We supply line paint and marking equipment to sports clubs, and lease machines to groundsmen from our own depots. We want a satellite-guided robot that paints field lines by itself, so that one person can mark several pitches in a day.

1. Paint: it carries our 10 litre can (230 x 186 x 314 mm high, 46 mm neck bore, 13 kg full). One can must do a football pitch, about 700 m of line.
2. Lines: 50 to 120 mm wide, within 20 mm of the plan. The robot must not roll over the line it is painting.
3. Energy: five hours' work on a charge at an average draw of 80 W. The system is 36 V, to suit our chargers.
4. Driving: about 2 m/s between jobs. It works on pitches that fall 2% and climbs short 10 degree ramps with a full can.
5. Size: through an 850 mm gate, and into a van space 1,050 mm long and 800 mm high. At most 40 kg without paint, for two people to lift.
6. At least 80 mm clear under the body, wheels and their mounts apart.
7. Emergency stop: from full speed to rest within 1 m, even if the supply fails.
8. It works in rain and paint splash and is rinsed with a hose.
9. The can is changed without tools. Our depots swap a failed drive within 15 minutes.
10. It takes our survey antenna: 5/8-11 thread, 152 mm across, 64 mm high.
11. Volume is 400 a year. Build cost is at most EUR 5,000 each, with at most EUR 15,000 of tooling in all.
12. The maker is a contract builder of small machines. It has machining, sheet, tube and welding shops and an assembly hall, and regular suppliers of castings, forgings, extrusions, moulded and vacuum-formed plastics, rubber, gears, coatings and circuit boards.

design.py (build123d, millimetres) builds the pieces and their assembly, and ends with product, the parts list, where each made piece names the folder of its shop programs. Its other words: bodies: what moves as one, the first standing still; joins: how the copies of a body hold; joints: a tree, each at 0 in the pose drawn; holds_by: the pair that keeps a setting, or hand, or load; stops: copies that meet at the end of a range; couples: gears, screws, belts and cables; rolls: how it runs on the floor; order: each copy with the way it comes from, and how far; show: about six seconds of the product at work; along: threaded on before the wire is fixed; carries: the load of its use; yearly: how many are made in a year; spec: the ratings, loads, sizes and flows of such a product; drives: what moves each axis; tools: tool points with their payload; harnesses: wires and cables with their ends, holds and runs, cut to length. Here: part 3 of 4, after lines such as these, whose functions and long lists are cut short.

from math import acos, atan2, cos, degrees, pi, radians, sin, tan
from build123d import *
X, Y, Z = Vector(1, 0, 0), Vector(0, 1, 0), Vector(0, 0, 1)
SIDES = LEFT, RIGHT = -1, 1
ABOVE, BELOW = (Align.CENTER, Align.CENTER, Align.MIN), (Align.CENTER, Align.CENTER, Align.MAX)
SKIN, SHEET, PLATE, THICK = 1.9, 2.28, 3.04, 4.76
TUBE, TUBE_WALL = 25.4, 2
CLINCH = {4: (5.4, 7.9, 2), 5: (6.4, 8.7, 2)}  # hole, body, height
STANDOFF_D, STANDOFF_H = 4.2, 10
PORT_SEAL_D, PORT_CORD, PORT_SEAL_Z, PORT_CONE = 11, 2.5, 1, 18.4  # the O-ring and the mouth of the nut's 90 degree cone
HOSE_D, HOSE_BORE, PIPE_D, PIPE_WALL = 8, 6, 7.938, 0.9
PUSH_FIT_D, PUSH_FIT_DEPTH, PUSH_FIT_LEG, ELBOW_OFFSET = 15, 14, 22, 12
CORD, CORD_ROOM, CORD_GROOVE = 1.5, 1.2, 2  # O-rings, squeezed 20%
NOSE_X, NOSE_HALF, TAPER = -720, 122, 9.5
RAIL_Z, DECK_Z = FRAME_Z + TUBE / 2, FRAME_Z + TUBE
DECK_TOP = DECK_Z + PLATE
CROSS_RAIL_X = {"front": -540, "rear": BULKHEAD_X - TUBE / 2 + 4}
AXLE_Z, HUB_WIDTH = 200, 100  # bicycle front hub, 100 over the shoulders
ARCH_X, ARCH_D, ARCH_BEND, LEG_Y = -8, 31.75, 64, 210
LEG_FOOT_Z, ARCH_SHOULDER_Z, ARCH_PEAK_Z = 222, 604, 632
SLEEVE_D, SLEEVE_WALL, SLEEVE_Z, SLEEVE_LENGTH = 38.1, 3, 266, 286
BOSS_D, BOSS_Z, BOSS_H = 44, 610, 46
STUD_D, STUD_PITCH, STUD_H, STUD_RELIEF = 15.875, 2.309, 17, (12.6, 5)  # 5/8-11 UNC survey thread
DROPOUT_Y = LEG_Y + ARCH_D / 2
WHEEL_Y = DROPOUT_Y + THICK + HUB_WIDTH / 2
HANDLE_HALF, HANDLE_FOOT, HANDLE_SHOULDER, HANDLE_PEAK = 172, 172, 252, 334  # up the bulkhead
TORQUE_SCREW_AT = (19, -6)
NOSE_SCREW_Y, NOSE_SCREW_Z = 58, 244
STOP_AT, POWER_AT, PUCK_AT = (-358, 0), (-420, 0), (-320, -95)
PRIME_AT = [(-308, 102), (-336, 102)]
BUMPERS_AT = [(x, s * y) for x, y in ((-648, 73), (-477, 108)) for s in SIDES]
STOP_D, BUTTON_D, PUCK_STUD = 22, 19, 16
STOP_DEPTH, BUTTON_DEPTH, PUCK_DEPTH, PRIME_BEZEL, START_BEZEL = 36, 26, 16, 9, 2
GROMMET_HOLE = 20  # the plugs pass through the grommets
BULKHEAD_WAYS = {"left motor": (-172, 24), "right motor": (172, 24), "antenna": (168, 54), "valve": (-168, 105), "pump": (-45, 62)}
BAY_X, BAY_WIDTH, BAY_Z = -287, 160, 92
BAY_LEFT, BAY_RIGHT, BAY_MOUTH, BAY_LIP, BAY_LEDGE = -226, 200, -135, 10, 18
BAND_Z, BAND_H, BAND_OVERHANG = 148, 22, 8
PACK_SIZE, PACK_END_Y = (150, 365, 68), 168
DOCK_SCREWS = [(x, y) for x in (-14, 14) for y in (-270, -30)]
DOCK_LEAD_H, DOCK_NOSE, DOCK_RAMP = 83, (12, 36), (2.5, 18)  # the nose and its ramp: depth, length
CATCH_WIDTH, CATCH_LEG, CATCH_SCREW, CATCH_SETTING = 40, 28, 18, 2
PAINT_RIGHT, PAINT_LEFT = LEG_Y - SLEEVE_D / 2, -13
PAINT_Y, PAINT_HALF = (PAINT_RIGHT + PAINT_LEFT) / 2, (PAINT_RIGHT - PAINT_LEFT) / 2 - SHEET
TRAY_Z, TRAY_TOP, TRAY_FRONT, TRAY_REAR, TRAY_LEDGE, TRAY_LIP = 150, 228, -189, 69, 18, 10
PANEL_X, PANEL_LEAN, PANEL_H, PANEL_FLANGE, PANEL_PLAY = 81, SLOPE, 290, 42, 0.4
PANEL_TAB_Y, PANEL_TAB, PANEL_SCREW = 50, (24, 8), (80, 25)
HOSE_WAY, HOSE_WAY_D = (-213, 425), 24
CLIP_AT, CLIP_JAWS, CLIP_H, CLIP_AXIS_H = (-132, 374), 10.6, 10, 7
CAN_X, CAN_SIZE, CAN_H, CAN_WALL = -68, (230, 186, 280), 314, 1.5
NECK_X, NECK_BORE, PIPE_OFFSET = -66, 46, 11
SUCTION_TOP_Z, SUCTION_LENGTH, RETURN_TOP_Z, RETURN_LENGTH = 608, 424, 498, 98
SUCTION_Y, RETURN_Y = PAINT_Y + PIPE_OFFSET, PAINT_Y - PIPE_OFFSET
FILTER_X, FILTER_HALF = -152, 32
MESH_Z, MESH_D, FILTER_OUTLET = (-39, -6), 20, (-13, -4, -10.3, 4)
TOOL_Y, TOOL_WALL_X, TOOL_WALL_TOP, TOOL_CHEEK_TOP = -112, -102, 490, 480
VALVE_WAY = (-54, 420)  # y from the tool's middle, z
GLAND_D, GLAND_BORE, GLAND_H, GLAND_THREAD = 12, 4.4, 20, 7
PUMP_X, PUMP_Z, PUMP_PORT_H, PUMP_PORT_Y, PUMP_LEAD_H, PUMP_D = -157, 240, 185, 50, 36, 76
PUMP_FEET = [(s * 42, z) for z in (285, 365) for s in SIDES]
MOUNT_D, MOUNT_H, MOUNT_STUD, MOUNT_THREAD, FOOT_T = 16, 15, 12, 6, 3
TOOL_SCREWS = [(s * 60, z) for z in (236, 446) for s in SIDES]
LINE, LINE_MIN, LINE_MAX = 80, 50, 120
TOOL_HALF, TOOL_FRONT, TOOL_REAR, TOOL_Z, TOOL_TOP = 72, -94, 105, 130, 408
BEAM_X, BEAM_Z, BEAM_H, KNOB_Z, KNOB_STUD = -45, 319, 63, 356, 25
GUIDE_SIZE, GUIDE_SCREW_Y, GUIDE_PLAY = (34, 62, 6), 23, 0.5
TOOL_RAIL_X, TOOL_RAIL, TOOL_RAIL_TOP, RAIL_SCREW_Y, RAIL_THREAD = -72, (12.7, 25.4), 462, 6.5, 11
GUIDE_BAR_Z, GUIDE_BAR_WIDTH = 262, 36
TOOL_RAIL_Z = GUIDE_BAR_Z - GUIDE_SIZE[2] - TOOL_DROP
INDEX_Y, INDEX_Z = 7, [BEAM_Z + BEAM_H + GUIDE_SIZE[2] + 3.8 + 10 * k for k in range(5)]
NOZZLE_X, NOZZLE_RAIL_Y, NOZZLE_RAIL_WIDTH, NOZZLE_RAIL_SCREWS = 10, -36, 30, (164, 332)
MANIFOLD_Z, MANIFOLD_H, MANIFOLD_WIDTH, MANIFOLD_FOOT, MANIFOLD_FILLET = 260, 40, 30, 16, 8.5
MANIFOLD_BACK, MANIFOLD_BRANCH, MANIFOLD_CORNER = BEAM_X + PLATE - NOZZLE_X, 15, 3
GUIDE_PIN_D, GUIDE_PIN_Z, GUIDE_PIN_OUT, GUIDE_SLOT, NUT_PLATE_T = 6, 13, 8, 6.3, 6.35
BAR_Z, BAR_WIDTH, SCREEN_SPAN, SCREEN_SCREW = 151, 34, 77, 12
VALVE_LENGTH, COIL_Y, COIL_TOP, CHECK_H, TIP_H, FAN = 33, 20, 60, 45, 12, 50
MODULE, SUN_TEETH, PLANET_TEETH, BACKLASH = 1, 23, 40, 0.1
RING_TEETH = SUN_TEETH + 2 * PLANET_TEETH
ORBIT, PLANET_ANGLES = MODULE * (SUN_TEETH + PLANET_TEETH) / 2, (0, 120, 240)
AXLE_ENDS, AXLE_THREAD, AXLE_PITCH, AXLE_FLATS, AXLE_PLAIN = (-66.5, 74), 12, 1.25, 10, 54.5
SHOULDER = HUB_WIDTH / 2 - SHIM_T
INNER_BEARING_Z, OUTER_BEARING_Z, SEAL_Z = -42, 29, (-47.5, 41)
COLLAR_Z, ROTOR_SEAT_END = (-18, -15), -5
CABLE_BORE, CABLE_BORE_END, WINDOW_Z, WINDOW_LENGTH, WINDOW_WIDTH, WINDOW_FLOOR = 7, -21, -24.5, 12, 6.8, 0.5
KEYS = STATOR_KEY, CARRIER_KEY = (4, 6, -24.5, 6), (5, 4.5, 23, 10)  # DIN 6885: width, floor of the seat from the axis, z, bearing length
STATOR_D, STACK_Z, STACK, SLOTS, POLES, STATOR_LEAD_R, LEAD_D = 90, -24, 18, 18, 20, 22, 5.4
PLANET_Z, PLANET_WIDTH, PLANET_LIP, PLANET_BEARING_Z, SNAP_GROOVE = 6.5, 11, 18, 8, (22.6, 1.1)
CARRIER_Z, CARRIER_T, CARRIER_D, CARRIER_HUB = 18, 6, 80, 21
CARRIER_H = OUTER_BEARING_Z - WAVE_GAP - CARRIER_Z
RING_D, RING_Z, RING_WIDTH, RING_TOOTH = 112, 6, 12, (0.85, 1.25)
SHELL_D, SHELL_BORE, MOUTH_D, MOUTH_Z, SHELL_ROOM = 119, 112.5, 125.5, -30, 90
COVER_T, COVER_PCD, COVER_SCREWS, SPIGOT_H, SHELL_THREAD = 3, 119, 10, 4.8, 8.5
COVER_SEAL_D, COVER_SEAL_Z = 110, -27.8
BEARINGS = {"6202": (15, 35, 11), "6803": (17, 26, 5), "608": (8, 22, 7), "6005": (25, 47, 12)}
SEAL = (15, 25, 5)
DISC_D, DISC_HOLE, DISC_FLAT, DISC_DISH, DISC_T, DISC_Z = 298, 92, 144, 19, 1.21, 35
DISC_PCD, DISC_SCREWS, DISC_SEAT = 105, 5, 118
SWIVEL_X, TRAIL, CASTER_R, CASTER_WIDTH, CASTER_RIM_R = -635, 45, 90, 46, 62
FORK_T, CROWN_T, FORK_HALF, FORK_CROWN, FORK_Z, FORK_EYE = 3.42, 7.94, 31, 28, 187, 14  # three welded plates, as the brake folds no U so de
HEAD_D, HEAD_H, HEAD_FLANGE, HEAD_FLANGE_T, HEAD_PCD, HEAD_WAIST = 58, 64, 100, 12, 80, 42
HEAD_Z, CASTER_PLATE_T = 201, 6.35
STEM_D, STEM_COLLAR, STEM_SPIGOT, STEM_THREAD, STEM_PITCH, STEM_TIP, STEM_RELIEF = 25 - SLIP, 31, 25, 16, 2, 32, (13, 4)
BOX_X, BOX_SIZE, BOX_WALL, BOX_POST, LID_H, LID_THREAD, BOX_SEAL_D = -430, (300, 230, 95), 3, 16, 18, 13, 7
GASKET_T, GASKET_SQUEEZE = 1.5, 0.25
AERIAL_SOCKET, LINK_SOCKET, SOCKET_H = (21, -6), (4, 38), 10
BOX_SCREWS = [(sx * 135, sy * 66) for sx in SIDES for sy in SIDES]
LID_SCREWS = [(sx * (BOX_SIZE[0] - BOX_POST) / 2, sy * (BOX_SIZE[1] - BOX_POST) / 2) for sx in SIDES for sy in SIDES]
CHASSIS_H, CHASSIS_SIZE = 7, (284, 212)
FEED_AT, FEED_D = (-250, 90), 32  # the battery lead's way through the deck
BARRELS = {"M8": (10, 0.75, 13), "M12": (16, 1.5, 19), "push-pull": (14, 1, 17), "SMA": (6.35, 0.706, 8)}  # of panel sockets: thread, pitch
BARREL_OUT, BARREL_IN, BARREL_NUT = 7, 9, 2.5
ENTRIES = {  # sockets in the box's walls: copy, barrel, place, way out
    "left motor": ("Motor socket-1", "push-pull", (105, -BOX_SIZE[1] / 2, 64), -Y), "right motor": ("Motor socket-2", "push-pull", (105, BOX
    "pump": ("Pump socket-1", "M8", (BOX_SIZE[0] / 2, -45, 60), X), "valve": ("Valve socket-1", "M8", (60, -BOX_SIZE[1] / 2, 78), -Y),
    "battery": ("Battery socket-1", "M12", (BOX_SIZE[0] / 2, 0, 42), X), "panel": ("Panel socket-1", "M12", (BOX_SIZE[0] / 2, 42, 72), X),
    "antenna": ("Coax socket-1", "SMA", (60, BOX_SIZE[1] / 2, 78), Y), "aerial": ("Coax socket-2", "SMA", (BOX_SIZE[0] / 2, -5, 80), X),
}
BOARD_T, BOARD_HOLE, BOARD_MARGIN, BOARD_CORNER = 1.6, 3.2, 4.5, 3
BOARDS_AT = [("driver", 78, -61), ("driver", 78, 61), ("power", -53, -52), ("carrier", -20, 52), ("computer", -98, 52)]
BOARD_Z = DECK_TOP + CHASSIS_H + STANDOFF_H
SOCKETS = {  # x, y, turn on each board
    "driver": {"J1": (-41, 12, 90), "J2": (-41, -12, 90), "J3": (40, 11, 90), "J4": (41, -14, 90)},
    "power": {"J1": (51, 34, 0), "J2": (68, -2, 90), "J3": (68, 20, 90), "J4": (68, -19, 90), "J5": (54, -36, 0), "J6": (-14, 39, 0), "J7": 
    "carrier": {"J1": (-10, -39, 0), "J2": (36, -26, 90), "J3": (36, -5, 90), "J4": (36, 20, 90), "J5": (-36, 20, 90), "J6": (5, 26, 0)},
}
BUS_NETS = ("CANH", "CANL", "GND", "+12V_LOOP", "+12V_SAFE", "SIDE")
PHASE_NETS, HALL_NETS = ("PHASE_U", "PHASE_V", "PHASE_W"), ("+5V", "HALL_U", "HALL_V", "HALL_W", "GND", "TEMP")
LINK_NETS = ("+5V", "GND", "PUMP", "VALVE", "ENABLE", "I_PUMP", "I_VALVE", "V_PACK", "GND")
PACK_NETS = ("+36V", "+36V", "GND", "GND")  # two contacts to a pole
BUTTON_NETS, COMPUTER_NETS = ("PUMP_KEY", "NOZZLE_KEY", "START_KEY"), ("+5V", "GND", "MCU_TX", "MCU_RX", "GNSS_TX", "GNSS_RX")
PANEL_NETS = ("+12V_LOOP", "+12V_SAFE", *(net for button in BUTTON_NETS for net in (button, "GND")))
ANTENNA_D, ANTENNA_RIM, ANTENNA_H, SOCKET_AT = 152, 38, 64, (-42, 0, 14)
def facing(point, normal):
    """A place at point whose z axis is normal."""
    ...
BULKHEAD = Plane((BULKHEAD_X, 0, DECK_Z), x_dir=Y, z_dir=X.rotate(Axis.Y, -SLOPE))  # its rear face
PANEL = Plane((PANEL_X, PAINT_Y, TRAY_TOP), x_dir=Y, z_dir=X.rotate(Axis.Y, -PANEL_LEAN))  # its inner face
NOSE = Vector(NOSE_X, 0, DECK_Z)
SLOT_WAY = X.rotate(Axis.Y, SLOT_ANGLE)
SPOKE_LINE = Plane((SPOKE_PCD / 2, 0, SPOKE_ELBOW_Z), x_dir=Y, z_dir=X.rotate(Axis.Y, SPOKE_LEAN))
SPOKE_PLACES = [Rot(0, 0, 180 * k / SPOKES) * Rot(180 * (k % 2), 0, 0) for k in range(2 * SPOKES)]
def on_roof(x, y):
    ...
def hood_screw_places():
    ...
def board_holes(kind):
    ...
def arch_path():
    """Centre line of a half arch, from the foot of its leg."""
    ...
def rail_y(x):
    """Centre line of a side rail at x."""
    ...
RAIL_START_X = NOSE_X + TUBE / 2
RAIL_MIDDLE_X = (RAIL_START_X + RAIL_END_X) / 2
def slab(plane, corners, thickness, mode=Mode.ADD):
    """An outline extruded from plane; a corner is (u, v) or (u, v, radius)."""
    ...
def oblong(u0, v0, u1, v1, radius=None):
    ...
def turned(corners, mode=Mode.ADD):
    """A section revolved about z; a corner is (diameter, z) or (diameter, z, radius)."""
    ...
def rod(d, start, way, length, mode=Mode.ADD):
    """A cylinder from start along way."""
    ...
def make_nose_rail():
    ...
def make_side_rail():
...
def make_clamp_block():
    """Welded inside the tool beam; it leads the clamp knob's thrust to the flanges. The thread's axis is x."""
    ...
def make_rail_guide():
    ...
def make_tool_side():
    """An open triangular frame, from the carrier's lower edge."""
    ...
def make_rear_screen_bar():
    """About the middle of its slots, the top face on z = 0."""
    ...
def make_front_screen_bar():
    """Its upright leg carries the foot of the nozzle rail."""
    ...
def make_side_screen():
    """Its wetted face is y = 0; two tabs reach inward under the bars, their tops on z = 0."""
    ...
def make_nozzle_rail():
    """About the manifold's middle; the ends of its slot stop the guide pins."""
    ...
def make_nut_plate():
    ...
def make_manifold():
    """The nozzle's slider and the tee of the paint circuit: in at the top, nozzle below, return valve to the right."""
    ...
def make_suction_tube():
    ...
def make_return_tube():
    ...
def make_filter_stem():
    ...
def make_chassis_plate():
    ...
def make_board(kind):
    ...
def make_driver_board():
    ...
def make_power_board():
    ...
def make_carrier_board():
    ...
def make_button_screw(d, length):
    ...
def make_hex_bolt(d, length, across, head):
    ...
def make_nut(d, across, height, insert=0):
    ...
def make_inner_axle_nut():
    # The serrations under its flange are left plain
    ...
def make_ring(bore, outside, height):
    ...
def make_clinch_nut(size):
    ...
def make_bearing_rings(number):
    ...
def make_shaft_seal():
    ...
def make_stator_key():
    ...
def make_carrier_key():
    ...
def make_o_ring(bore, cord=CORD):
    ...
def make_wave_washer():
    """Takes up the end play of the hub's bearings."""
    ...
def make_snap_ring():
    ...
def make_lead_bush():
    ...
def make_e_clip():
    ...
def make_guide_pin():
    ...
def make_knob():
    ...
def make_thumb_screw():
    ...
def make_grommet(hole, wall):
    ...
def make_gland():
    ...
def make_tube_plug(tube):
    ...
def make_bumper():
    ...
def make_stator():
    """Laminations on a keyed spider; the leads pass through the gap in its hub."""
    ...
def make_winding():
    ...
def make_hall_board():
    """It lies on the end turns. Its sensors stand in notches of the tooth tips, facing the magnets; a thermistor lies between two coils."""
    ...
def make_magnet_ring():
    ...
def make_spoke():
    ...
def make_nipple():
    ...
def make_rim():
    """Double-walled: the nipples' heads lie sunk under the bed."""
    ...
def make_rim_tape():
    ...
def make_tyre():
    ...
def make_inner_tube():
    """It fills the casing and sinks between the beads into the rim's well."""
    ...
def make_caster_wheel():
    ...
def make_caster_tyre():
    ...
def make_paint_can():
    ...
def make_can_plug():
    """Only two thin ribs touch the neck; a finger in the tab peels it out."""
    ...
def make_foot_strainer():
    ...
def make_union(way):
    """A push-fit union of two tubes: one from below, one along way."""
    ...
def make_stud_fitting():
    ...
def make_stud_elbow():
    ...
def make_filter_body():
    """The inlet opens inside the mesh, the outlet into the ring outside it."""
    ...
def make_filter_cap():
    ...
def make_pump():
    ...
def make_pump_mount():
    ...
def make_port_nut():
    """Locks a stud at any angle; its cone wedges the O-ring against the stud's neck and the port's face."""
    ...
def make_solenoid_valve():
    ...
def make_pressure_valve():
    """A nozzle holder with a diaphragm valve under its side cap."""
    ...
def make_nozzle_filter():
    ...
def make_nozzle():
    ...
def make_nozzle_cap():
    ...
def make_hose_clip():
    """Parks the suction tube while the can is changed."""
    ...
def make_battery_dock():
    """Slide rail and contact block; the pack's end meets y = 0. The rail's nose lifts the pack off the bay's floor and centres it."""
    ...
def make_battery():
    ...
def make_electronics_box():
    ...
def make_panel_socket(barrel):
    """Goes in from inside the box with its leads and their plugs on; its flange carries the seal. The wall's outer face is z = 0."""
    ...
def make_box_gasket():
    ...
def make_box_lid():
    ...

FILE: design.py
def make_computer():
    """A single-board computer with modem: heat sink, aerial socket, and one socket for supply and serial lines."""
    with BuildPart() as computer:
        add(make_board("computer"))
        slab(Plane.XY, oblong(-24, -26, 10, 26), 6)
        with GridLocations(4.6, 0, 8, 1), Locations((-7, 0, 0)):
            Box(1.5, 52, 16, align=ABOVE)
        rod(6.35, AERIAL_SOCKET, Z, SOCKET_H)  # SMA
        with Locations(LINK_SOCKET):
            Box(17.4, 5.8, SOCKET_H, align=ABOVE)  # JST XH
    return computer.part


def make_antenna_base():
    with BuildPart() as base:
        turned([(STUD_D, 0), (40, 0), (56, 12), (ANTENNA_D - 10, ANTENNA_RIM - 4), (ANTENNA_D - 2, ANTENNA_RIM), (0, ANTENNA_RIM), (0, STUD_H + 4), (STUD_D, STUD_H + 4)])
        rod(11, SOCKET_AT, Z, 14)
        rod(80, (0, 0, ANTENNA_RIM), Z, 6)  # stacked patches
        rod(56, (0, 0, ANTENNA_RIM), Z, 12)
    return base.part


def make_radome():
    rise = ANTENNA_H - ANTENNA_RIM
    with BuildPart() as radome:
        for wall, mode in ((0, Mode.ADD), (2.5, Mode.SUBTRACT)):
            r = ANTENNA_D / 2 - wall
            with BuildSketch(Plane.XZ):
                with BuildLine():
                    Polyline((0, rise - wall), (0, 0), (r, 0), (r, 6 - wall))
                    TangentArc((0, rise - wall), (r, 6 - wall), tangent=(1, 0))
                make_face()
            revolve(mode=mode)
    return radome.part


def make_aerial_puck():
    with BuildPart() as puck:
        turned([(0, -PUCK_DEPTH), (PUCK_STUD, -PUCK_DEPTH), (PUCK_STUD, 0), (84, 0), (80, 14, 4), (50, 14), (48, 13), (0, 13)])
    return puck.part


def make_stop_switch():
    with BuildPart() as switch:
        turned([(0, -STOP_DEPTH), (STOP_D - 2, -STOP_DEPTH), (STOP_D - 2, -14), (STOP_D, -14), (STOP_D, 0), (29, 0), (27, 8), (12, 8), (12, -6), (0, -6)])
    return switch.part


def make_stop_button():
    with BuildPart() as button:
        turned([(0, -2), (12, -2), (12, 13), (38, 13), (38, 20, 3), (20, 24), (0, 24)])
    return button.part


def make_push_switch(bezel):
    with BuildPart() as switch:
        turned([(0, -BUTTON_DEPTH), (BUTTON_D - 2, -BUTTON_DEPTH), (BUTTON_D - 2, -14), (BUTTON_D, -14), (BUTTON_D, 0), (25, 0), (23, bezel), (11, bezel), (11, bezel - 6), (0, bezel - 6)])
    return switch.part


def make_button_cap():
    with BuildPart() as cap:
        turned([(0, -4), (11, -4), (11, 0, 0.5), (0, 0)])
    return cap.part


# ---------------------------------------------------------------- assembly

HUBS = [Plane((0, s * WHEEL_Y, AXLE_Z), x_dir=SLOT_WAY.cross(Y * s), z_dir=Y * s).location for s in SIDES]  # z outward, y along the dropouts' slots
TOOL_WALL = Pos(TOOL_WALL_X, TOOL_Y, 0)
MANIFOLD = Pos(NOZZLE_X, TOOL_Y, MANIFOLD_Z)
BOX = Pos(BOX_X, 0, DECK_TOP)
BOARDS = [Pos(BOX_X + x, y, BOARD_Z) for _, x, y in BOARDS_AT]
DOCK = Pos(BAY_X, PACK_END_Y, BAY_Z + SHEET)
ANTENNA = Pos(ARCH_X, 0, BOSS_Z + BOSS_H)
FILTER = Pos(FILTER_X, SUCTION_Y, SUCTION_TOP_Z + PUSH_FIT_LEG - PUSH_FIT_DEPTH)
RETURN_UNION = Pos(NECK_X, RETURN_Y, RETURN_TOP_Z + PUSH_FIT_LEG - PUSH_FIT_DEPTH)
ELBOWS = {"pump in": Plane((PUMP_X, TOOL_Y + PUMP_PORT_Y, PUMP_Z + PUMP_PORT_H), x_dir=-X, z_dir=Y),
          "pump out": Plane((PUMP_X, TOOL_Y - PUMP_PORT_Y, PUMP_Z + PUMP_PORT_H), x_dir=Z, z_dir=-Y),
          "valve out": Plane((NOZZLE_X, TOOL_Y + MANIFOLD_BRANCH + VALVE_LENGTH, MANIFOLD_Z), x_dir=Z, z_dir=Y)}
FLIP = Rot(180, 0, 0)


def up(z):
    return Pos(0, 0, z)


def rearward(x, y, z):
    """A place on the tool, y from its middle, whose z axis points to the rear."""
    return Plane((x, TOOL_Y + y, z), x_dir=Y, z_dir=X).location


if __name__ == "__main__":
    side_rail, arch_half, inner_dropout, hub_bracket, torque_plate = make_side_rail(), make_arch_half(), make_inner_dropout(), make_hub_bracket(), make_torque_plate()
    stator_key, carrier_key, shoulder_washer, snap_ring, lead_bush = make_stator_key(), make_carrier_key(), make_shoulder_washer(), make_snap_ring(), make_lead_bush()
    cover_seal, box_seal, port_seal, port_nut = make_o_ring(COVER_SEAL_D), make_o_ring(BOX_SEAL_D), make_o_ring(PORT_SEAL_D, PORT_CORD), make_port_nut()
    axle_shim, wave_washer, rim_tape = make_axle_shim(), make_wave_washer(), make_rim_tape()
    axle, hub_shell, hub_cover, shaft_seal = make_axle(), make_hub_shell(), make_hub_cover(), make_shaft_seal()
    stator, winding, hall_board, magnet_ring, rotor_bell, rotor_hub = make_stator(), make_winding(), make_hall_board(), make_magnet_ring(), make_rotor_bell(), make_rotor_hub()
    sun_gear, planet_gear, ring_gear, planet_pin, planet_carrier, e_clip = make_sun_gear(), make_planet_gear(), make_ring_gear(), make_planet_pin(), make_planet_carrier(), make_e_clip()
    spoke, nipple, rim, tyre, inner_tube, wheel_disc = make_spoke(), make_nipple(), make_rim(), make_tyre(), make_inner_tube(), make_wheel_disc()
    (inner_6202, outer_6202), (inner_6803, outer_6803), (inner_608, outer_608), (inner_6005, outer_6005) = (make_bearing_rings(number) for number in BEARINGS)
    fork_leg, fork_spacer, rail_guide, tool_side, side_screen, guide_pin = make_fork_leg(), make_fork_spacer(), make_rail_guide(), make_tool_side(), make_side_screen(), make_guide_pin()
    knob, thumb_screw, grommet, bumper = make_knob(), make_thumb_screw(), make_grommet(GROMMET_HOLE, PLATE), make_bumper()
    handle_plug, leg_plug = make_tube_plug(TUBE), make_tube_plug(ARCH_D)
    stud_elbow, pump_mount, driver_board, prime_switch, button_cap = make_stud_elbow(), make_pump_mount(), make_driver_board(), make_push_switch(PRIME_BEZEL), make_button_cap()
    screw = {size: make_button_screw(*size) for size in ((3, 6), (3, 10), (4, 8), (4, 12), (4, 30), (5, 8), (5, 10), (5, 12), (5, 16), (8, 25))}
    clinch = {size: make_clinch_nut(size) for size in CLINCH}
    standoff, lock_nut_5, button_nut = make_ring(3, STANDOFF_D, STANDOFF_H), make_nut(5, 8, 4.7, 1.5), make_nut(BUTTON_D, 22, 3)
    axle_nut, inner_axle_nut = make_nut(AXLE_THREAD, 18, 10.8, 3.6), make_inner_axle_nut()
    panel_socket = {barrel: make_panel_socket(barrel) for barrel in BARRELS}
    barrel_nut = {barrel: make_nut(d, across, BARREL_NUT) for barrel, (d, _, across) in BARRELS.items()}

    dropout_face = HUB_WIDTH / 2 + THICK
    torque_plates = [HUBS[0] * up(dropout_face), HUBS[1] * up(dropout_face + PLATE) * Rot(0, 180, 0)]
    torque_screws = [hub * Pos(-s * TORQUE_SCREW_AT[0], TORQUE_SCREW_AT[1], 0) for s, hub in zip(SIDES, HUBS)]
    orbits = [hub * Rot(0, 0, a) * Pos(ORBIT, 0, 0) * Rot(0, 0, (180 + a * SUN_TEETH) / PLANET_TEETH) for hub in HUBS for a in PLANET_ANGLES]
    swivel, caster = Pos(SWIVEL_X, 0, HEAD_Z), Pos(SWIVEL_X + TRAIL, 0, CASTER_R) * Rot(90, 0, 0)
    hub_bearings = [hub * up(z) for hub in HUBS for z in (INNER_BEARING_Z, OUTER_BEARING_Z)]
    rotor_bearings = [hub * up(COLLAR_Z[1] + k * BEARINGS["6803"][2]) for hub in HUBS for k in (0, 1)]
    swivel_bearings = [swivel * up(z) for z in (0, HEAD_H - BEARINGS["6005"][2])]
    caster_bearings = [caster * up(z) for z in (-CASTER_WIDTH / 2, CASTER_WIDTH / 2 - BEARINGS["608"][2])]
    hood_screws = hood_screw_places() + [facing((NOSE_X, s * NOSE_SCREW_Y, NOSE_SCREW_Z), -X) for s in SIDES]
    guide_screws = [facing((TOOL_RAIL_X, TOOL_Y + s * GUIDE_SCREW_Y, z), way) for z, way in ((GUIDE_BAR_Z, -Z), (BEAM_Z + BEAM_H, Z)) for s in SIDES]
    screen_screws = [Pos(NOZZLE_X + k * SCREEN_SPAN, TOOL_Y + s * (LINE / 2 - SCREEN_SCREW), BAR_Z) for s in SIDES for k in SIDES]
    panel_screws = [PANEL.location * facing((s * PAINT_HALF, PANEL_SCREW[0], -PANEL_SCREW[1]), X * s) for s in SIDES]
    valve_ports = [MANIFOLD * facing(mouth, mouth) for mouth in (Y * MANIFOLD_BRANCH, Z * -MANIFOLD_H / 2)]
    nozzle_seat = MANIFOLD * up(-MANIFOLD_H / 2 - CHECK_H)
    catch = DOCK * Pos(0, -PACK_SIZE[1], 0)
    board_screws = [place * Pos(*at) for place, (kind, _, _) in zip(BOARDS, BOARDS_AT) for at in board_holes(kind)]
    lid = BOX * up(BOX_SIZE[2] + GASKET_T - GASKET_SQUEEZE)
    entry = {name: BOX * facing(at, way) for name, (_, _, at, way) in ENTRIES.items()}

    assembly = Compound(children=[
        Pos(RAIL_START_X, 0, RAIL_Z) * Rot(0, 0, -90) * make_nose_rail(),  # Nose rail-1
        *[Pos(RAIL_MIDDLE_X, s * rail_y(RAIL_MIDDLE_X), RAIL_Z) * Rot(0, 0, s * TAPER) * Rot(90 - 90 * s, 0, 0) * side_rail for s in SIDES],  # Side rail
        Pos(CROSS_RAIL_X["front"], 0, RAIL_Z) * Rot(0, 0, 90) * make_front_cross_rail(),  # Front cross rail-1
        Pos(CROSS_RAIL_X["rear"], 0, RAIL_Z) * Rot(0, 0, 90) * make_rear_cross_rail(),  # Rear cross rail-1
        Pos(SWIVEL_X, 0, DECK_Z) * make_deck(),  # Deck-1
        Pos(SWIVEL_X, 0, DECK_Z - CASTER_PLATE_T) * make_caster_plate(),  # Caster plate-1
        BULKHEAD.location * make_bulkhead(),  # Bulkhead-1
        BULKHEAD.location * up(TUBE / 2) * make_handle(),  # Handle-1
        *[BULKHEAD.location * facing((s * HANDLE_HALF, HANDLE_FOOT, TUBE / 2), Y) * handle_plug for s in SIDES],  # Handle plug
        Pos(BAY_X, 0, BAY_Z) * make_battery_box(),  # Battery box-1
        Pos(BAY_X, BAY_RIGHT + PLATE, BAND_Z) * Rot(90, 0, 0) * make_box_band(),  # Box band-1
        *[Pos(ARCH_X, s * LEG_Y, LEG_FOOT_Z) * Rot(0, 0, 90 - 90 * s) * arch_half for s in SIDES],  # Arch half
        *[Pos(ARCH_X, s * LEG_Y, LEG_FOOT_Z) * leg_plug for s in SIDES],  # Leg plug
        Pos(ARCH_X, LEG_Y, SLEEVE_Z) * make_leg_sleeve(),  # Leg sleeve-1
        Pos(ARCH_X, 0, BOSS_Z) * make_antenna_boss(),  # Antenna boss-1
        up(AXLE_Z) * make_left_side_tube(),  # Left side tube-1
        up(AXLE_Z) * make_right_side_tube(),  # Right side tube-1
        *[Pos(0, s * (DROPOUT_Y + THICK / 2) + THICK / 2, AXLE_Z) * Rot(90, 0, 0) * inner_dropout for s in SIDES],  # Inner dropout
        *[hub * up(HUB_WIDTH / 2) * hub_bracket for hub in HUBS],  # Hub bracket
        Pos(0, PAINT_Y, TRAY_Z) * make_paint_tray(),  # Paint tray-1
        Pos(0, PAINT_Y - PAINT_HALF, TRAY_Z) * make_left_paint_wall(),  # Left paint wall-1
        Pos(0, PAINT_Y + PAINT_HALF, TRAY_Z) * make_right_paint_wall(),  # Right paint wall-1
        TOOL_WALL * up(DECK_Z) * make_tool_wall(),  # Tool wall-1
        PANEL.location * make_rear_panel(),  # Rear panel-1
        *[place * up(-PANEL_PLAY - SKIN) * FLIP * clinch[5] for place in panel_screws],  # Panel nut
        *[place * up(SHEET) * thumb_screw for place in panel_screws],  # Panel screw

        Pos(NOSE) * make_hood(),  # Hood-1
        Pos(NOSE) * make_nose_plate(),  # Nose plate-1
        *[place * screw[5, 8] for place in hood_screws],  # Hood screw
        *[place * up(-SKIN - PLATE) * FLIP * clinch[5] for place in hood_screws],  # Hood nut
        *[on_roof(*at) * FLIP * bumper for at in BUMPERS_AT],  # Tablet rest
        on_roof(*STOP_AT) * make_stop_switch(),  # Stop switch-1
        on_roof(*STOP_AT) * make_stop_button(),  # Stop button-1
        on_roof(*STOP_AT) * up(-SKIN) * FLIP * make_nut(STOP_D, 27, 5),  # Stop switch nut-1
        *[on_roof(*at) * prime_switch for at in PRIME_AT],  # Priming switch
        on_roof(*PRIME_AT[0]) * up(PRIME_BEZEL) * button_cap,  # Yellow button-1
        on_roof(*PRIME_AT[1]) * up(PRIME_BEZEL) * button_cap,  # Blue button-1
        on_roof(*POWER_AT) * make_push_switch(START_BEZEL),  # Start switch-1
        on_roof(*POWER_AT) * up(START_BEZEL) * button_cap,  # Start button-1
        *[on_roof(*at) * up(-SKIN) * FLIP * button_nut for at in (*PRIME_AT, POWER_AT)],  # Switch nut
        on_roof(*PUCK_AT) * make_aerial_puck(),  # Aerial puck-1
        on_roof(*PUCK_AT) * up(-SKIN) * FLIP * make_nut(PUCK_STUD, 24, 8),  # Aerial nut-1
        ANTENNA * make_antenna_base(),  # Antenna base-1

        ANTENNA * up(ANTENNA_RIM) * make_radome(),  # Radome-1

        *[hub * axle for hub in HUBS],  # Axle
        *[hub * Pos(STATOR_KEY[1], 0, STATOR_KEY[2]) * stator_key for hub in HUBS],  # Stator key
        *[hub * Pos(CARRIER_KEY[1], 0, CARRIER_KEY[2]) * carrier_key for hub in HUBS],  # Carrier key
        *[hub * up(SHOULDER) * shoulder_washer for hub in HUBS],  # Shoulder washer
        *[hub * up(-HUB_WIDTH / 2) * axle_shim for hub in HUBS],  # Axle shim
        *[hub * up(AXLE_ENDS[0]) * lead_bush for hub in HUBS],  # Lead bush
        *[hub * stator for hub in HUBS],  # Stator
        *[hub * winding for hub in HUBS],  # Winding
        *[hub * hall_board for hub in HUBS],  # Hall board
        *[hub * magnet_ring for hub in HUBS],  # Magnet ring
        *[hub * rotor_bell for hub in HUBS],  # Rotor bell
        *[hub * rotor_hub for hub in HUBS],  # Rotor hub
        *[hub * sun_gear for hub in HUBS],  # Sun gear
        *[place * inner_6803 for place in rotor_bearings],  # Rotor bearing inner
        *[place * outer_6803 for place in rotor_bearings],  # Rotor bearing outer
        *[hub * up(CARRIER_Z) * planet_carrier for hub in HUBS],  # Planet carrier
        *[hub * up(CARRIER_Z + CARRIER_H) * wave_washer for hub in HUBS],  # Wave washer
        *[place * up(CARRIER_Z) * planet_pin for place in orbits],  # Planet pin
        *[place * up(PLANET_Z) * planet_gear for place in orbits],  # Planet gear
        *[place * up(PLANET_BEARING_Z) * inner_608 for place in orbits],  # Planet bearing inner
        *[place * up(PLANET_BEARING_Z) * outer_608 for place in orbits],  # Planet bearing outer
        *[place * up(PLANET_BEARING_Z) * FLIP * e_clip for place in orbits],  # Planet clip
        *[place * up(PLANET_Z + snap_groove_span()[0]) * snap_ring for place in orbits],  # Snap ring
        *[hub * up(RING_Z) * Rot(0, 0, 180 / RING_TEETH) * ring_gear for hub in HUBS],  # Ring gear
        *[hub * hub_shell for hub in HUBS],  # Hub shell
        *[hub * hub_cover for hub in HUBS],  # Hub cover
        *[hub * up(COVER_SEAL_Z) * cover_seal for hub in HUBS],  # Cover seal
        *[place * inner_6202 for place in hub_bearings],  # Hub bearing inner
        *[place * outer_6202 for place in hub_bearings],  # Hub bearing outer
        *[hub * place * shaft_seal for hub in HUBS for place in (up(SEAL_Z[0] + SEAL[2]) * FLIP, up(SEAL_Z[1]))],  # Shaft seal
        *[hub * up(MOUTH_Z - COVER_T) * place * FLIP * screw[3, 10] for hub in HUBS for place in PolarLocations(COVER_PCD / 2, COVER_SCREWS)],  # Cover screw
        *[hub * place * spoke for hub in HUBS for place in SPOKE_PLACES],  # Spoke
        *[hub * place * SPOKE_LINE.location * nipple for hub in HUBS for place in SPOKE_PLACES],  # Nipple
        *[hub * rim for hub in HUBS],  # Rim
        *[hub * rim_tape for hub in HUBS],  # Rim tape
        *[hub * inner_tube for hub in HUBS],  # Inner tube
        *[hub * tyre for hub in HUBS],  # Tyre
        *[hub * up(DISC_Z) * FLIP * wheel_disc for hub in HUBS],  # Wheel disc
        *[hub * up(DISC_Z + DISC_T) * place * screw[4, 8] for hub in HUBS for place in PolarLocations(DISC_PCD / 2, DISC_SCREWS)],  # Disc screw
        *[place * torque_plate for place in torque_plates],  # Torque plate
        *[place * up(dropout_face + PLATE) * screw[5, 10] for place in torque_screws],  # Torque screw
        *[place * up(HUB_WIDTH / 2) * FLIP * clinch[5] for place in torque_screws],  # Torque nut
        *[hub * up(dropout_face + PLATE) * axle_nut for hub in HUBS],  # Outer axle nut
        *[hub * FLIP * up(dropout_face) * inner_axle_nut for hub in HUBS],  # Inner axle nut

        swivel * make_caster_head(),  # Caster head-1
        *[Pos(SWIVEL_X, 0, DECK_Z - CASTER_PLATE_T) * place * FLIP * screw[8, 25] for place in PolarLocations(HEAD_PCD / 2, 4, 45)],  # Caster screw
        *[place * inner_6005 for place in swivel_bearings],  # Swivel bearing inner
        *[place * outer_6005 for place in swivel_bearings],  # Swivel bearing outer
        swivel * make_caster_stem(),  # Caster stem-1
        swivel * up(BEARINGS["6005"][2]) * make_stem_spacer(),  # Stem spacer-1
        swivel * up(HEAD_H) * make_stem_washer(),  # Stem washer-1
        swivel * up(HEAD_H + CROWN_T) * make_nut(STEM_THREAD, 24, 14.8, 4.8),  # Stem nut-1
        Pos(SWIVEL_X, 0, FORK_Z) * make_fork_crown(),  # Fork crown-1
        *[Pos(SWIVEL_X, y, FORK_Z) * Rot(90, 0, 0) * fork_leg for y in (-FORK_HALF, FORK_HALF + FORK_T)],  # Fork leg
        caster * make_caster_wheel(),  # Caster wheel-1
        caster * make_caster_tyre(),  # Caster tyre-1
        *[place * inner_608 for place in caster_bearings],  # Caster bearing inner
        *[place * outer_608 for place in caster_bearings],  # Caster bearing outer
        caster * up(BEARINGS["608"][2] - CASTER_WIDTH / 2) * make_bearing_spacer(),  # Bearing spacer-1
        *[caster * up(z) * fork_spacer for z in (-FORK_HALF, CASTER_WIDTH / 2)],  # Fork spacer
        caster * up(FORK_HALF + FORK_T) * make_hex_bolt(8, 80, 13, 5.3),  # Caster bolt-1
        caster * FLIP * up(FORK_HALF + FORK_T) * make_nut(8, 13, 6.8, 2.4),  # Caster nut-1

        TOOL_WALL * up(TOOL_RAIL_Z) * make_tool_bracket(),  # Tool bracket-1
        *[rearward(TOOL_WALL_X + PLATE, *at) * screw[5, 10] for at in TOOL_SCREWS],  # Bracket screw
        *[rearward(TOOL_WALL_X - PLATE, *at) * FLIP * clinch[5] for at in TOOL_SCREWS],  # Bracket nut
        Pos(TOOL_RAIL_X, TOOL_Y, TOOL_RAIL_Z) * make_tool_rail(),  # Tool rail-1
        *[facing((TOOL_RAIL_X, TOOL_Y + s * RAIL_SCREW_Y, z), way) * up(PLATE) * screw[5, 12] for z, way in ((TOOL_RAIL_Z, -Z), (TOOL_RAIL_TOP, Z)) for s in SIDES],  # Rail screw
        rearward(TOOL_RAIL_X + TOOL_RAIL[0] / 2, INDEX_Y, INDEX_Z[0]) * screw[4, 8],  # Stop screw-1
        Pos(BEAM_X, TOOL_Y, BEAM_Z) * make_tool_beam(),  # Tool beam-1
        Pos(TOOL_RAIL_X, TOOL_Y, GUIDE_BAR_Z) * make_guide_bar(),  # Guide bar-1
        *[Pos(0, TOOL_Y + y, TOOL_Z) * Rot(90, 0, 0) * tool_side for y in (-TOOL_HALF, TOOL_HALF + PLATE)],  # Tool side
        Pos(NOZZLE_X - SCREEN_SPAN, TOOL_Y, BAR_Z) * make_front_screen_bar(),  # Front screen bar-1
        Pos(NOZZLE_X + SCREEN_SPAN, TOOL_Y, BAR_Z) * make_rear_screen_bar(),  # Rear screen bar-1
        *[Pos(TOOL_RAIL_X, TOOL_Y, z) * rail_guide for z in (GUIDE_BAR_Z - GUIDE_SIZE[2], BEAM_Z + BEAM_H)],  # Rail guide
        *[place * up(GUIDE_SIZE[2]) * screw[4, 12] for place in guide_screws],  # Guide screw
        *[place * up(-SHEET) * FLIP * clinch[4] for place in guide_screws],  # Guide nut
        Pos(BEAM_X - SHEET - TOOL_RAIL[0] / 2, TOOL_Y, KNOB_Z) * make_clamp_block(),  # Clamp block-1
        rearward(TOOL_RAIL_X + TOOL_RAIL[0] / 2 + KNOB_STUD, 0, KNOB_Z) * knob,  # Clamp knob-1
        rearward(BEAM_X + PLATE + MANIFOLD_FOOT, NOZZLE_RAIL_Y, MANIFOLD_Z) * knob,  # Clamp knob-2
        *[Pos(NOZZLE_X, TOOL_Y + s * LINE / 2, BAR_Z - SHEET) * Rot(0, 0, 90 - 90 * s) * side_screen for s in SIDES],  # Side screen
        *[place * thumb_screw for place in screen_screws],  # Screen screw
        *[place * up(-SHEET - PLATE) * FLIP * clinch[5] for place in screen_screws],  # Screen nut
        rearward(BEAM_X, NOZZLE_RAIL_Y, MANIFOLD_Z) * make_nozzle_rail(),  # Nozzle rail-1
        *[rearward(BEAM_X + PLATE, NOZZLE_RAIL_Y, z) * screw[5, 8] for z in NOZZLE_RAIL_SCREWS],  # Nozzle rail screw
        *[rearward(BEAM_X - SHEET, NOZZLE_RAIL_Y, z) * FLIP * clinch[5] for z in NOZZLE_RAIL_SCREWS],  # Nozzle rail nut
        rearward(BEAM_X - NUT_PLATE_T, NOZZLE_RAIL_Y, MANIFOLD_Z) * make_nut_plate(),  # Nut plate-1
        MANIFOLD * make_manifold(),  # Manifold-1
        *[rearward(BEAM_X + PLATE - GUIDE_PIN_OUT, NOZZLE_RAIL_Y, MANIFOLD_Z + s * GUIDE_PIN_Z) * guide_pin for s in SIDES],  # Guide pin
        MANIFOLD * up(MANIFOLD_H / 2) * make_stud_fitting(),  # Stud fitting-1
        MANIFOLD * Pos(0, MANIFOLD_BRANCH, 0) * make_solenoid_valve(),  # Solenoid valve-1
        MANIFOLD * up(-MANIFOLD_H / 2) * make_pressure_valve(),  # Pressure valve-1
        *[place * port_nut for place in valve_ports],  # Port nut
        *[place * up(PORT_SEAL_Z) * port_seal for place in valve_ports],  # Port seal
        nozzle_seat * make_nozzle_filter(),  # Nozzle filter-1
        nozzle_seat * make_nozzle(),  # Nozzle-1
        nozzle_seat * make_nozzle_cap(),  # Nozzle cap-1

        Pos(PUMP_X, TOOL_Y, PUMP_Z) * make_pump(),  # Pump-1
        *[rearward(TOOL_WALL_X - PLATE - MOUNT_H, *at) * pump_mount for at in PUMP_FEET],  # Pump mount
        *[rearward(TOOL_WALL_X - PLATE - MOUNT_H - FOOT_T, *at) * FLIP * lock_nut_5 for at in PUMP_FEET],  # Pump nut
        *[rearward(TOOL_WALL_X, *at) * screw[5, 8] for at in PUMP_FEET],  # Pump screw
        *[plane.location * stud_elbow for plane in ELBOWS.values()],  # Stud elbow
        Pos(CAN_X, PAINT_Y, TRAY_Z + SHEET) * make_paint_can(),  # Paint can-1
        Pos(NECK_X, PAINT_Y, TRAY_Z + SHEET + CAN_H) * make_can_plug(),  # Can plug-1
        Pos(NECK_X, SUCTION_Y, SUCTION_TOP_Z) * make_suction_tube(),  # Suction tube-1
        Pos(NECK_X, SUCTION_Y, SUCTION_TOP_Z - SUCTION_LENGTH) * make_foot_strainer(),  # Foot strainer-1
        Pos(NECK_X, RETURN_Y, RETURN_TOP_Z) * make_return_tube(),  # Return tube-1
        RETURN_UNION * make_union(Z),  # Straight union-1
        FILTER * Pos(NECK_X - FILTER_X, 0, 0) * make_union(-X),  # Elbow union-1
        FILTER * Pos(FILTER_HALF - PUSH_FIT_DEPTH, 0, 0) * Rot(0, -90, 0) * make_filter_stem(),  # Filter stem-1
        FILTER * make_filter_body(),  # Filter body-1
        FILTER * up(MESH_Z[0]) * make_ring(MESH_D - 1, MESH_D, MESH_Z[1] - MESH_Z[0]),  # Filter mesh-1
        FILTER * up(-24) * make_ring(24, 29.6, 2),  # Filter washer-1
        FILTER * make_filter_cap(),  # Filter cap-1
        Pos(CLIP_AT[0], PAINT_RIGHT, CLIP_AT[1]) * Rot(-90, 0, 0) * make_hose_clip(),  # Tube clip-1

        DOCK * make_battery_dock(),  # Battery dock-1
        *[DOCK * Pos(*at, -SHEET) * FLIP * screw[5, 8] for at in DOCK_SCREWS],  # Dock screw
        DOCK * make_battery(),  # Battery-1
        catch * make_battery_catch(),  # Battery catch-1
        catch * Pos(0, -CATCH_SCREW, SHEET) * thumb_screw,  # Catch screw-1
        catch * Pos(0, -CATCH_SCREW, -SHEET) * FLIP * clinch[5],  # Catch nut-1
        BOX * make_electronics_box(),  # Electronics box-1
        BOX * up(BOX_SIZE[2]) * make_box_gasket(),  # Box gasket-1
        lid * make_box_lid(),  # Box lid-1
        *[lid * Pos(*at, LID_H) * screw[4, 30] for at in LID_SCREWS],  # Lid screw
        BOX * up(CHASSIS_H) * make_chassis_plate(),  # Chassis plate-1
        *[BOX * Pos(*at, CHASSIS_H + SKIN) * screw[5, 16] for at in BOX_SCREWS],  # Box screw
        *[BOX * Pos(*at, -PLATE) * FLIP * clinch[5] for at in BOX_SCREWS],  # Box nut
        *[BOX * Pos(*at, CORD_ROOM / 2) * box_seal for at in BOX_SCREWS],  # Box seal
        *[place * up(-STANDOFF_H) * standoff for place in board_screws],  # Standoff
        *[place * up(BOARD_T) * screw[3, 6] for place in board_screws],  # Board screw
        *[place * driver_board for place in BOARDS[:2]],  # Driver board
        BOARDS[2] * make_power_board(),  # Power board-1
        BOARDS[3] * make_carrier_board(),  # Carrier board-1
        BOARDS[4] * make_computer(),  # Navigation computer-1
        *[entry[name] * panel_socket["push-pull"] for name in ("left motor", "right motor")],  # Motor socket
        *[entry[name] * barrel_nut["push-pull"] for name in ("left motor", "right motor")],  # Motor socket nut
        entry["pump"] * panel_socket["M8"],  # Pump socket-1
        entry["valve"] * panel_socket["M8"],  # Valve socket-1
        *[entry[name] * barrel_nut["M8"] for name in ("pump", "valve")],  # Small socket nut
        entry["battery"] * panel_socket["M12"],  # Battery socket-1
        entry["panel"] * panel_socket["M12"],  # Panel socket-1
        *[entry[name] * barrel_nut["M12"] for name in ("battery", "panel")],  # Large socket nut
        *[entry[name] * panel_socket["SMA"] for name in ("antenna", "aerial")],  # Coax socket
        *[entry[name] * barrel_nut["SMA"] for name in ("antenna", "aerial")],  # Coax nut
        Pos(*FEED_AT, DECK_TOP) * make_grommet(FEED_D, PLATE),  # Deck grommet-1
        rearward(TOOL_WALL_X, *VALVE_WAY) * make_gland(),  # Gland-1
        rearward(TOOL_WALL_X - PLATE, *VALVE_WAY) * FLIP * make_nut(GLAND_D, 15, 3),  # Gland nut-1
        *[BULKHEAD.location * Pos(*at) * grommet for at in BULKHEAD_WAYS.values()],  # Grommet
        facing((HOSE_WAY[0], PAINT_LEFT, HOSE_WAY[1]), -Y) * make_grommet(HOSE_WAY_D, SHEET),  # Hose grommet-1
    ])


# ---------------------------------------------------------------- wiring and hoses

def plug(board, ref):
    return {"board": board, "ref": ref, "keyed": "label"}


def outlet(copy, by, place, at, out):
    plane = Plane(place)
    return {"on": copy, "by": by, "at": plane.from_local_coords(at), "out": plane.from_local_coords(out) - plane.origin}


def box_plug(name, by, **more):
    """The plug on the outside of a socket of the box."""
    copy, _, at, way = ENTRIES[name]
    return outlet(copy, by, BOX, Vector(at) + way * BARREL_OUT, way) | {"keyed": "label", **more}


def box_tail(name):
    """Where the leads leave a socket inside the box."""
    copy, _, at, way = ENTRIES[name]
    return outlet(copy, "lead", BOX, Vector(at) - way * (BOX_WALL + BARREL_IN), -way)


def through_bulkhead(name):
    return [BULKHEAD.from_local_coords((*BULKHEAD_WAYS[name], depth)) for depth in (6, -10)]


def jumper(name, a, b, length, lead, nets, size, amps, **cover):
    """Wires from pin to like pin inside the box; amps names those that carry more than a signal."""
    return {"name": name, "after": WIRED_AFTER, "ends": {"a": a, "b": b}, "runs": [{"via": ["a", length, *lead, "b"], **cover}],
            "wires": [[net, f"a.{pin}", f"b.{pin}", f"{size} {colour}", amps.get(pin, SIGNAL)] for pin, (net, colour) in enumerate(zip(nets, COLOURS), 1)]}


def cable(kind, d, start, end, cores):
    """A round-jacketed cable from pin to like pin; a core is net, colour, amps."""
    return {"kind": kind, "d": d, "from": start, "to": end, "cores": [[net, str(pin), str(pin), *more] for pin, (net, *more) in enumerate(cores, 1)]}


def coax_tail(name, board, length, *lead):
    return {"name": f"{name.capitalize()} tail", "after": WIRED_AFTER, "ends": {"socket": box_tail(name), "board": board | {"keyed": "label"}},
            "runs": [["socket", length, *lead, "board"]], "cables": [{"kind": "RG316 coax", "d": 2.5, "from": "socket", "to": "board"}]}


def motor_harnesses(n, side, to_phases, to_halls):
    """The motor's lead leaves through the hollow axle and ends in a sealed plug on the side rail, so that the wheel comes off with the hood shut."""
    s, driver, rail, name = SIDES[n], f"Driver board-{n + 1}", f"Side rail-{n + 1}", f"{side} motor"
    along, title = X.rotate(Axis.Z, s * TAPER), name.capitalize()
    in_axle = [(HUBS[n] * Pos(x, 0, z)).position for x, z in ((-8, WINDOW_Z), (0, WINDOW_Z - 22), (0, AXLE_ENDS[0] + 3))]
    coupling = {"on": rail, "by": "push-pull 9", "at": (COUPLING_X, s * rail_y(COUPLING_X), DECK_Z + 6.5), "row": Z}
    wires = [*[(net, f"phases.{k}", f"AWG20 PTFE {colour}", 3) for k, (net, colour) in enumerate(zip(PHASE_NETS, COLOURS[2:]), 1)],
             *[(net, f"halls.{k}", f"AWG26 PTFE {colour}", SIGNAL) for k, (net, colour) in enumerate(zip(HALL_NETS, ("red", *COLOURS[2:5], "black", "white")), 1)]]
    kind, cores = "3x0.5+6x0.14 PUR motor cable", [(net, f"{wire.split()[-1]} {0.5 if net in PHASE_NETS else 0.14} mm2", amps) for net, _, wire, amps in wires]
    return [
        {"name": f"{title} lead", "after": f"Lead bush-{n + 1}",  # it is drawn through the axle when the stator goes on
         "ends": {"stator": outlet(f"Stator-{n + 1}", "lead", HUBS[n], (-STATOR_LEAD_R, 0, WINDOW_Z), X),
                  "jacket": {"on": f"Axle-{n + 1}", "by": "strip", "at": in_axle[1], "along": Y},
                  "plug": coupling | {"out": along, "mates": f"{title}.socket", "fitted_in_place": True, "after": WIRED_AFTER}},
         "holds": {"bush": {"by": f"Lead bush-{n + 1}", "at": in_axle[2], "along": Y}},
         "runs": [{"via": ["stator", 41, in_axle[0], "jacket"], "cover": "sleeve"}, ["jacket", 17, "bush", 104, (-20, s * 194, 200), "plug"]],
         "wires": [[net, f"stator.{k}", f"jacket.{k}", *wire] for k, (net, _, *wire) in enumerate(wires, 1)], "cables": [cable(kind, LEAD_D, "jacket", "plug", cores)]},
        {"name": title, "after": WIRED_AFTER,
         "ends": {"socket": coupling | {"out": -along, "mates": f"{title} lead.plug"}, "box": box_plug(name, "push-pull 9")},
         "holds": {"rail": {"tie": rail, "at": (TIE_X, s * rail_y(TIE_X), DECK_Z + 6.5), "along": along}},
         "runs": [["socket", 16.8, "rail", 210, *through_bulkhead(name), (-295, s * 178, 272), "box"]], "cables": [cable(kind, LEAD_D, "socket", "box", cores)]},
        {"name": f"{title} tail", "after": WIRED_AFTER,
         "ends": {"socket": box_tail(name), "phases": plug(driver, "J3"), "halls": plug(driver, "J4")},
         "runs": [["socket", to_phases, "phases"], ["socket", to_halls, "halls"]], "wires": [[net, f"socket.{k}", *wire] for k, (net, *wire) in enumerate(wires, 1)]},
    ]


def hose(name, colour, a, b, length, *lead):
    return {"name": name, "ends": {"a": a, "b": b}, "runs": [["a", length, *lead, "b"]], "cables": [{"kind": f"{colour} PU hose {HOSE_D}x{HOSE_BORE}", "d": HOSE_D, "from": "a", "to": "b"}]}


def elbow_mouth(name):
    return outlet(f"Stud elbow-{list(ELBOWS).index(name) + 1}", "fitting", ELBOWS[name].location, (PUSH_FIT_LEG, 0, ELBOW_OFFSET), X)


COLOURS, SIGNAL = ("red", "black", "yellow", "green", "blue", "white", "grey", "orange", "brown"), 0.02
POWER, CARRIER, COMPUTER = "Power board-1", "Carrier board-1", BOARDS[4]
COAX_D, COUPLING_X, TIE_X, WIRED_AFTER = 5, -108, -158, "Coax nut-2"
SLEEVE_FRONT = (ARCH_X - (SLEEVE_D + COAX_D) / 2, LEG_Y)
ARCH_TOP = Axis((ARCH_X - (ARCH_D + COAX_D) / 2, LEG_Y, ARCH_SHOULDER_Z), Vector(arch_path()[2]) - Vector(arch_path()[1]))
PANEL_SWITCHES = {"stop": ("Stop switch-1", STOP_AT, STOP_DEPTH, 4), "pump": ("Priming switch-1", PRIME_AT[0], BUTTON_DEPTH, 2),
                  "nozzle": ("Priming switch-2", PRIME_AT[1], BUTTON_DEPTH, 2), "start": ("Start switch-1", POWER_AT, BUTTON_DEPTH, 2)}
PACK_CORES = [(net, colour, 6) for net, colour in zip(PACK_NETS, ("brown", "white", "blue", "black"))]
PANEL_WIRES = [  # net, pin in the box, pin at the switch, colour, amps
    *[(net, f"keys.{k + 1}", f"{list(PANEL_SWITCHES)[k // 2]}.{k % 2 + 1}", COLOURS[k], 0.1 if k < 2 else SIGNAL) for k, net in enumerate(PANEL_NETS)],
    ("+12V", "relay.1", "stop.3", "brown", 0.15), ("COIL", "relay.3", "stop.4", "violet", 0.15)]

# Supply rails
#   +36V        battery, through its key switch and its 20 A fuse              2.2 A mean, 7.8 A with all at rated load, 12 A up a ramp, 17.8 A peak
#   +36V_SW     +36V through relay K1 (30 A at 60 V DC), precharged            10 A fuse to each driver, 3 A to the 24 V converter
#   +24V        converter on the power board, from +36V_SW                     2 A: pump and valve
#   +12V, +5V   converters on the power board, from +36V through a 2 A fuse    0.15 A: K1's coil; 1.5 A: carrier board and computer
#   COIL        +12V through the stop button's second contact                  K1
#   +12V_SAFE   the drivers' own 12 V (+12V_LOOP) through its first contact    gates and brake relays: without it the motors are shorted
#   +5V, +3V3   regulators on the driver and carrier boards                    Hall sensors, logic, receiver, antenna
# Loads and sensors; each harness plugs into a sealed socket of the box, whose tail goes on to the boards
#   hub motors      driver board J3, 3 A steady, 8 A peak; sensors on J4       harnesses Left motor, Right motor
#   pump            power board J4, low-side switch, 1.7 A                     harness Pump
#   solenoid valve  power board J5, low-side switch, 0.33 A                    harness Valve
#   stop button     power board J7 and carrier board J4                        harness Hood panel
#   three buttons   carrier board J4                                           harness Hood panel
#   GNSS antenna    carrier board J6; aerial puck: computer                    harnesses Antenna, Aerial
HARNESSES = [
    {"name": "Battery", "after": WIRED_AFTER,
     "ends": {"dock": outlet("Battery dock-1", "lead", DOCK, (0, 0, DOCK_LEAD_H), -Y), "box": box_plug("battery", "M12 power 4", exit=Y)},
     "runs": [["dock", 215, (*FEED_AT, DECK_Z - 8), (*FEED_AT, DECK_TOP + 8), "box"]], "cables": [cable("4x1.5 PUR cable", 8, "dock", "box", PACK_CORES)]},
    {"name": "Battery tail", "after": WIRED_AFTER, "ends": {"socket": box_tail("battery"), "board": plug(POWER, "J1")},
     "runs": [{"via": ["socket", 165, (-350, -8, 270), (-410, -16, 290), "board"], "cover": "ties"}],
     "wires": [[net, f"socket.{k}", f"board.{k}", f"AWG16 PTFE {colour}", amps] for k, (net, colour, amps) in enumerate(PACK_CORES, 1)]},
    jumper("Left driver supply", plug(POWER, "J2"), plug("Driver board-1", "J1"), 60, [], ("LEFT_36V>+36V_SW", "GND"), "AWG16 PTFE", {1: 5.3, 2: 5.3}),
    jumper("Right driver supply", plug(POWER, "J3"), plug("Driver board-2", "J1"), 150, [(-385, 20, 280)], ("RIGHT_36V>+36V_SW", "GND"), "AWG16 PTFE", {1: 5.3, 2: 5.3}),
    jumper("Left driver bus", plug(CARRIER, "J2"), plug("Driver board-1", "J2"), 140, [(-380, -30, 262)], (*BUS_NETS[:-1], "GND>SIDE"), "AWG26", dict.fromkeys((3, 4, 5), 0.1), cover="twisted"),
    jumper("Right driver bus", plug(CARRIER, "J3"), plug("Driver board-2", "J2"), 50, [], BUS_NETS[:-1], "AWG26", dict.fromkeys((3, 4, 5), 0.1), cover="twisted"),
    jumper("Board link", plug(POWER, "J6"), plug(CARRIER, "J1"), 75, [], LINK_NETS, "AWG24", {1: 1.5, 2: 1.5}),
    jumper("Computer link", plug(CARRIER, "J5"), outlet("Navigation computer-1", "JST XH 6", COMPUTER, (*LINK_SOCKET, SOCKET_H), Z) | {"row": X}, 75, [], COMPUTER_NETS, "AWG24", {1: 1.2, 2: 1.2}),
    *motor_harnesses(0, "left", 75, 55),
    *motor_harnesses(1, "right", 55, 80),
    {"name": "Pump", "after": WIRED_AFTER,
     "ends": {"pump": outlet("Pump-1", "M8 3", Pos(PUMP_X, TOOL_Y, PUMP_Z), (0, PUMP_D / 2, PUMP_LEAD_H), Y) | {"exit": -X}, "box": box_plug("pump", "M8 3")},
     "runs": [["pump", 90, *through_bulkhead("pump"), "box"]], "cables": [cable("2x0.5 cable", 5, "pump", "box", [("+24V", "red", 1.7), ("PUMP_LOW", "black", 1.7)])]},
    jumper("Pump tail", box_tail("pump"), plug(POWER, "J4"), 150, [(-385, -66, 284)], ("+24V", "PUMP_LOW"), "AWG22", {1: 1.7, 2: 1.7}, cover="twisted"),
    {"name": "Valve", "after": WIRED_AFTER,  # the coil's plug has screw terminals
     "ends": {"coil": outlet("Solenoid valve-1", "M8 3", MANIFOLD, (24, MANIFOLD_BRANCH + COIL_Y, COIL_TOP), Z) | {"fitted_in_place": True}, "box": box_plug("valve", "M8 4")},
     "holds": {"wall": {"by": "Gland-1", "at": rearward(TOOL_WALL_X + (GLAND_H - GLAND_THREAD) / 2, *VALVE_WAY).position, "along": X}},
     "runs": [["coil", 315, (40, -105, 440), (-15, -155, 455), "wall"], {"via": ["wall", 340, (-150, -185, 375), *through_bulkhead("valve"), (-335, -170, 300), "box"], "cover": "sleeve"}],
     "cables": [cable("white 2x0.25 flex cable", 4.3, "coil", "box", [("+24V", "red", 0.33), ("VALVE_LOW", "black", 0.33)])]},
    jumper("Valve tail", box_tail("valve"), plug(POWER, "J5"), 100, [(-405, -86, 288)], ("+24V", "VALVE_LOW"), "AWG24", {1: 0.33, 2: 0.33}, cover="twisted"),
    {"name": "Antenna", "after": "Antenna base-1",
     "ends": {"antenna": outlet("Antenna base-1", "BNC", ANTENNA, SOCKET_AT, -Z), "box": box_plug("antenna", "SMA")},
     "holds": {"arch": {"tie": "Arch half-2", "at": ARCH_TOP.position + ARCH_TOP.direction * 90, "along": ARCH_TOP.direction},
               "shoulder": {"tie": "Leg sleeve-1", "at": (*SLEEVE_FRONT, 510), "along": Z},
               **{name: {"by": "tape", "on": "Leg sleeve-1", "at": (*SLEEVE_FRONT, z), "along": Z} for name, z in (("leg", 420), ("foot", 330))}},
     "runs": [["antenna", 145, "arch", 160, "shoulder", 91, "leg", 91, "foot", 425, (-75, 205, 266), (-145, 197, 268), *through_bulkhead("antenna"), (-335, 170, 285), "box"]],
     "cables": [{"kind": "white RG58 coax", "d": COAX_D, "from": "antenna", "to": "box"}]},
    coax_tail("antenna", outlet(CARRIER, "SMA", BOARDS[3], (*SOCKETS["carrier"]["J6"][:2], BOARD_T + 4), Z), 115, (-408, 76, 296)),
    coax_tail("aerial", outlet("Navigation computer-1", "SMA", COMPUTER, (*AERIAL_SOCKET, SOCKET_H), Z), 250, (-465, 38, 298)),
    {"name": "Hood panel tail", "after": WIRED_AFTER, "ends": {"socket": box_tail("panel"), "relay": plug(POWER, "J7"), "keys": plug(CARRIER, "J4")},
     "runs": [["socket", 155, "keys"], {"via": ["socket", 270, (-480, 5, 290), "relay"], "cover": "twisted"}],
     "wires": [[net, f"socket.{k}", pin, f"AWG26 {colour}", amps] for k, (net, pin, _, colour, amps) in enumerate(PANEL_WIRES, 1)]},
    # These two lie in a loop on the lid, so that the hood can be lifted 200 to unplug them
    {"name": "Aerial", "after": WIRED_AFTER,
     "ends": {"puck": outlet("Aerial puck-1", "SMA", on_roof(*PUCK_AT), (0, 0, -PUCK_DEPTH), -Z), "box": box_plug("aerial", "SMA")},
     "runs": [["puck", 450, (-345, -90, 372), (-415, -60, 345), (-395, -8, 340), (-290, -5, 350), (-233, -5, 326), "box"]],
     "cables": [{"kind": "RG58 coax", "d": COAX_D, "from": "puck", "to": "box"}]},

    {"name": "Hood panel", "after": WIRED_AFTER,
     "ends": {"box": box_plug("panel", "M12 12", exit=Z), "jacket": {"by": "strip", "at": (-345, 55, 368), "along": X},
              **{name: outlet(copy, f"JST XH {pins}", on_roof(*at), (0, 0, -depth), -Z) | {"row": Y, "keyed": "label"} for name, (copy, at, depth, pins) in PANEL_SWITCHES.items()}},
     "runs": [["box", 270, (-285, 60, 348), (-385, 90, 340), (-412, 66, 356), "jacket"], *[["jacket", length, name] for name, length in zip(PANEL_SWITCHES, (100, 110, 100, 150))]],
     "cables": [cable("10x0.14 cable", 5.4, "box", "jacket", [(net, colour, amps) for net, _, _, colour, amps in PANEL_WIRES])],
     "wires": [[net, f"jacket.{k}", pin, f"AWG26 {colour}", amps] for k, (net, _, pin, colour, amps) in enumerate(PANEL_WIRES, 1)]},
    # The slack of the suction and return hoses lets the suction set rise out of the can and reach its clip
    hose("Suction hose", "clear", outlet("Filter body-1", "fitting", FILTER, (-FILTER_HALF, 0, 0), -X), elbow_mouth("pump in"), 720,
         (-228, 128, 585), (-218, 160, 505), (-205, 155, 400), (-198, 138, 290), (-196, 95, 248), (-198, 52, 290), (-207, 34, 385), (HOSE_WAY[0], PAINT_LEFT, HOSE_WAY[1])),
    hose("Pressure hose", "white", elbow_mouth("pump out"), outlet("Stud fitting-1", "fitting", MANIFOLD, (0, 0, MANIFOLD_H / 2 + PUSH_FIT_LEG), Z), 520, (-130, -165, 540), (-60, -135, 560), (5, -115, 470)),
    hose("Return hose", "blue", elbow_mouth("valve out"), outlet("Straight union-1", "fitting", RETURN_UNION, (0, 0, PUSH_FIT_LEG), Z), 800,
         (0, -60, 440), (-55, -85, 560), (-135, -110, 640), (-185, -50, 685), (-165, 30, 685), (-95, 65, 640)),
]

# ---------------------------------------------------------------- product

def copies(name, count, first=1):
    return [f"{name}-{first + k}" for k in range(count)]


def of_wheel(n, name, count=1):
    """The copies of a piece in the left (0) or right (1) wheel."""
    return copies(name, count, n * count + 1)


def made(material, finish, *names):
    return {name: {"folder": name.lower().replace(" ", "_"), "material": material, "finish": finish} for name in names}


def standard(size, *names, finish="stainless steel"):
    return {name: {"bought": size, "finish": finish} for name in names}


def unit(name, finish, material, grams, *threads, **more):
    return {"bought": name, "finish": finish, "material": material, "grams": grams, **({"threads": list(threads)} if threads else {}), **more}
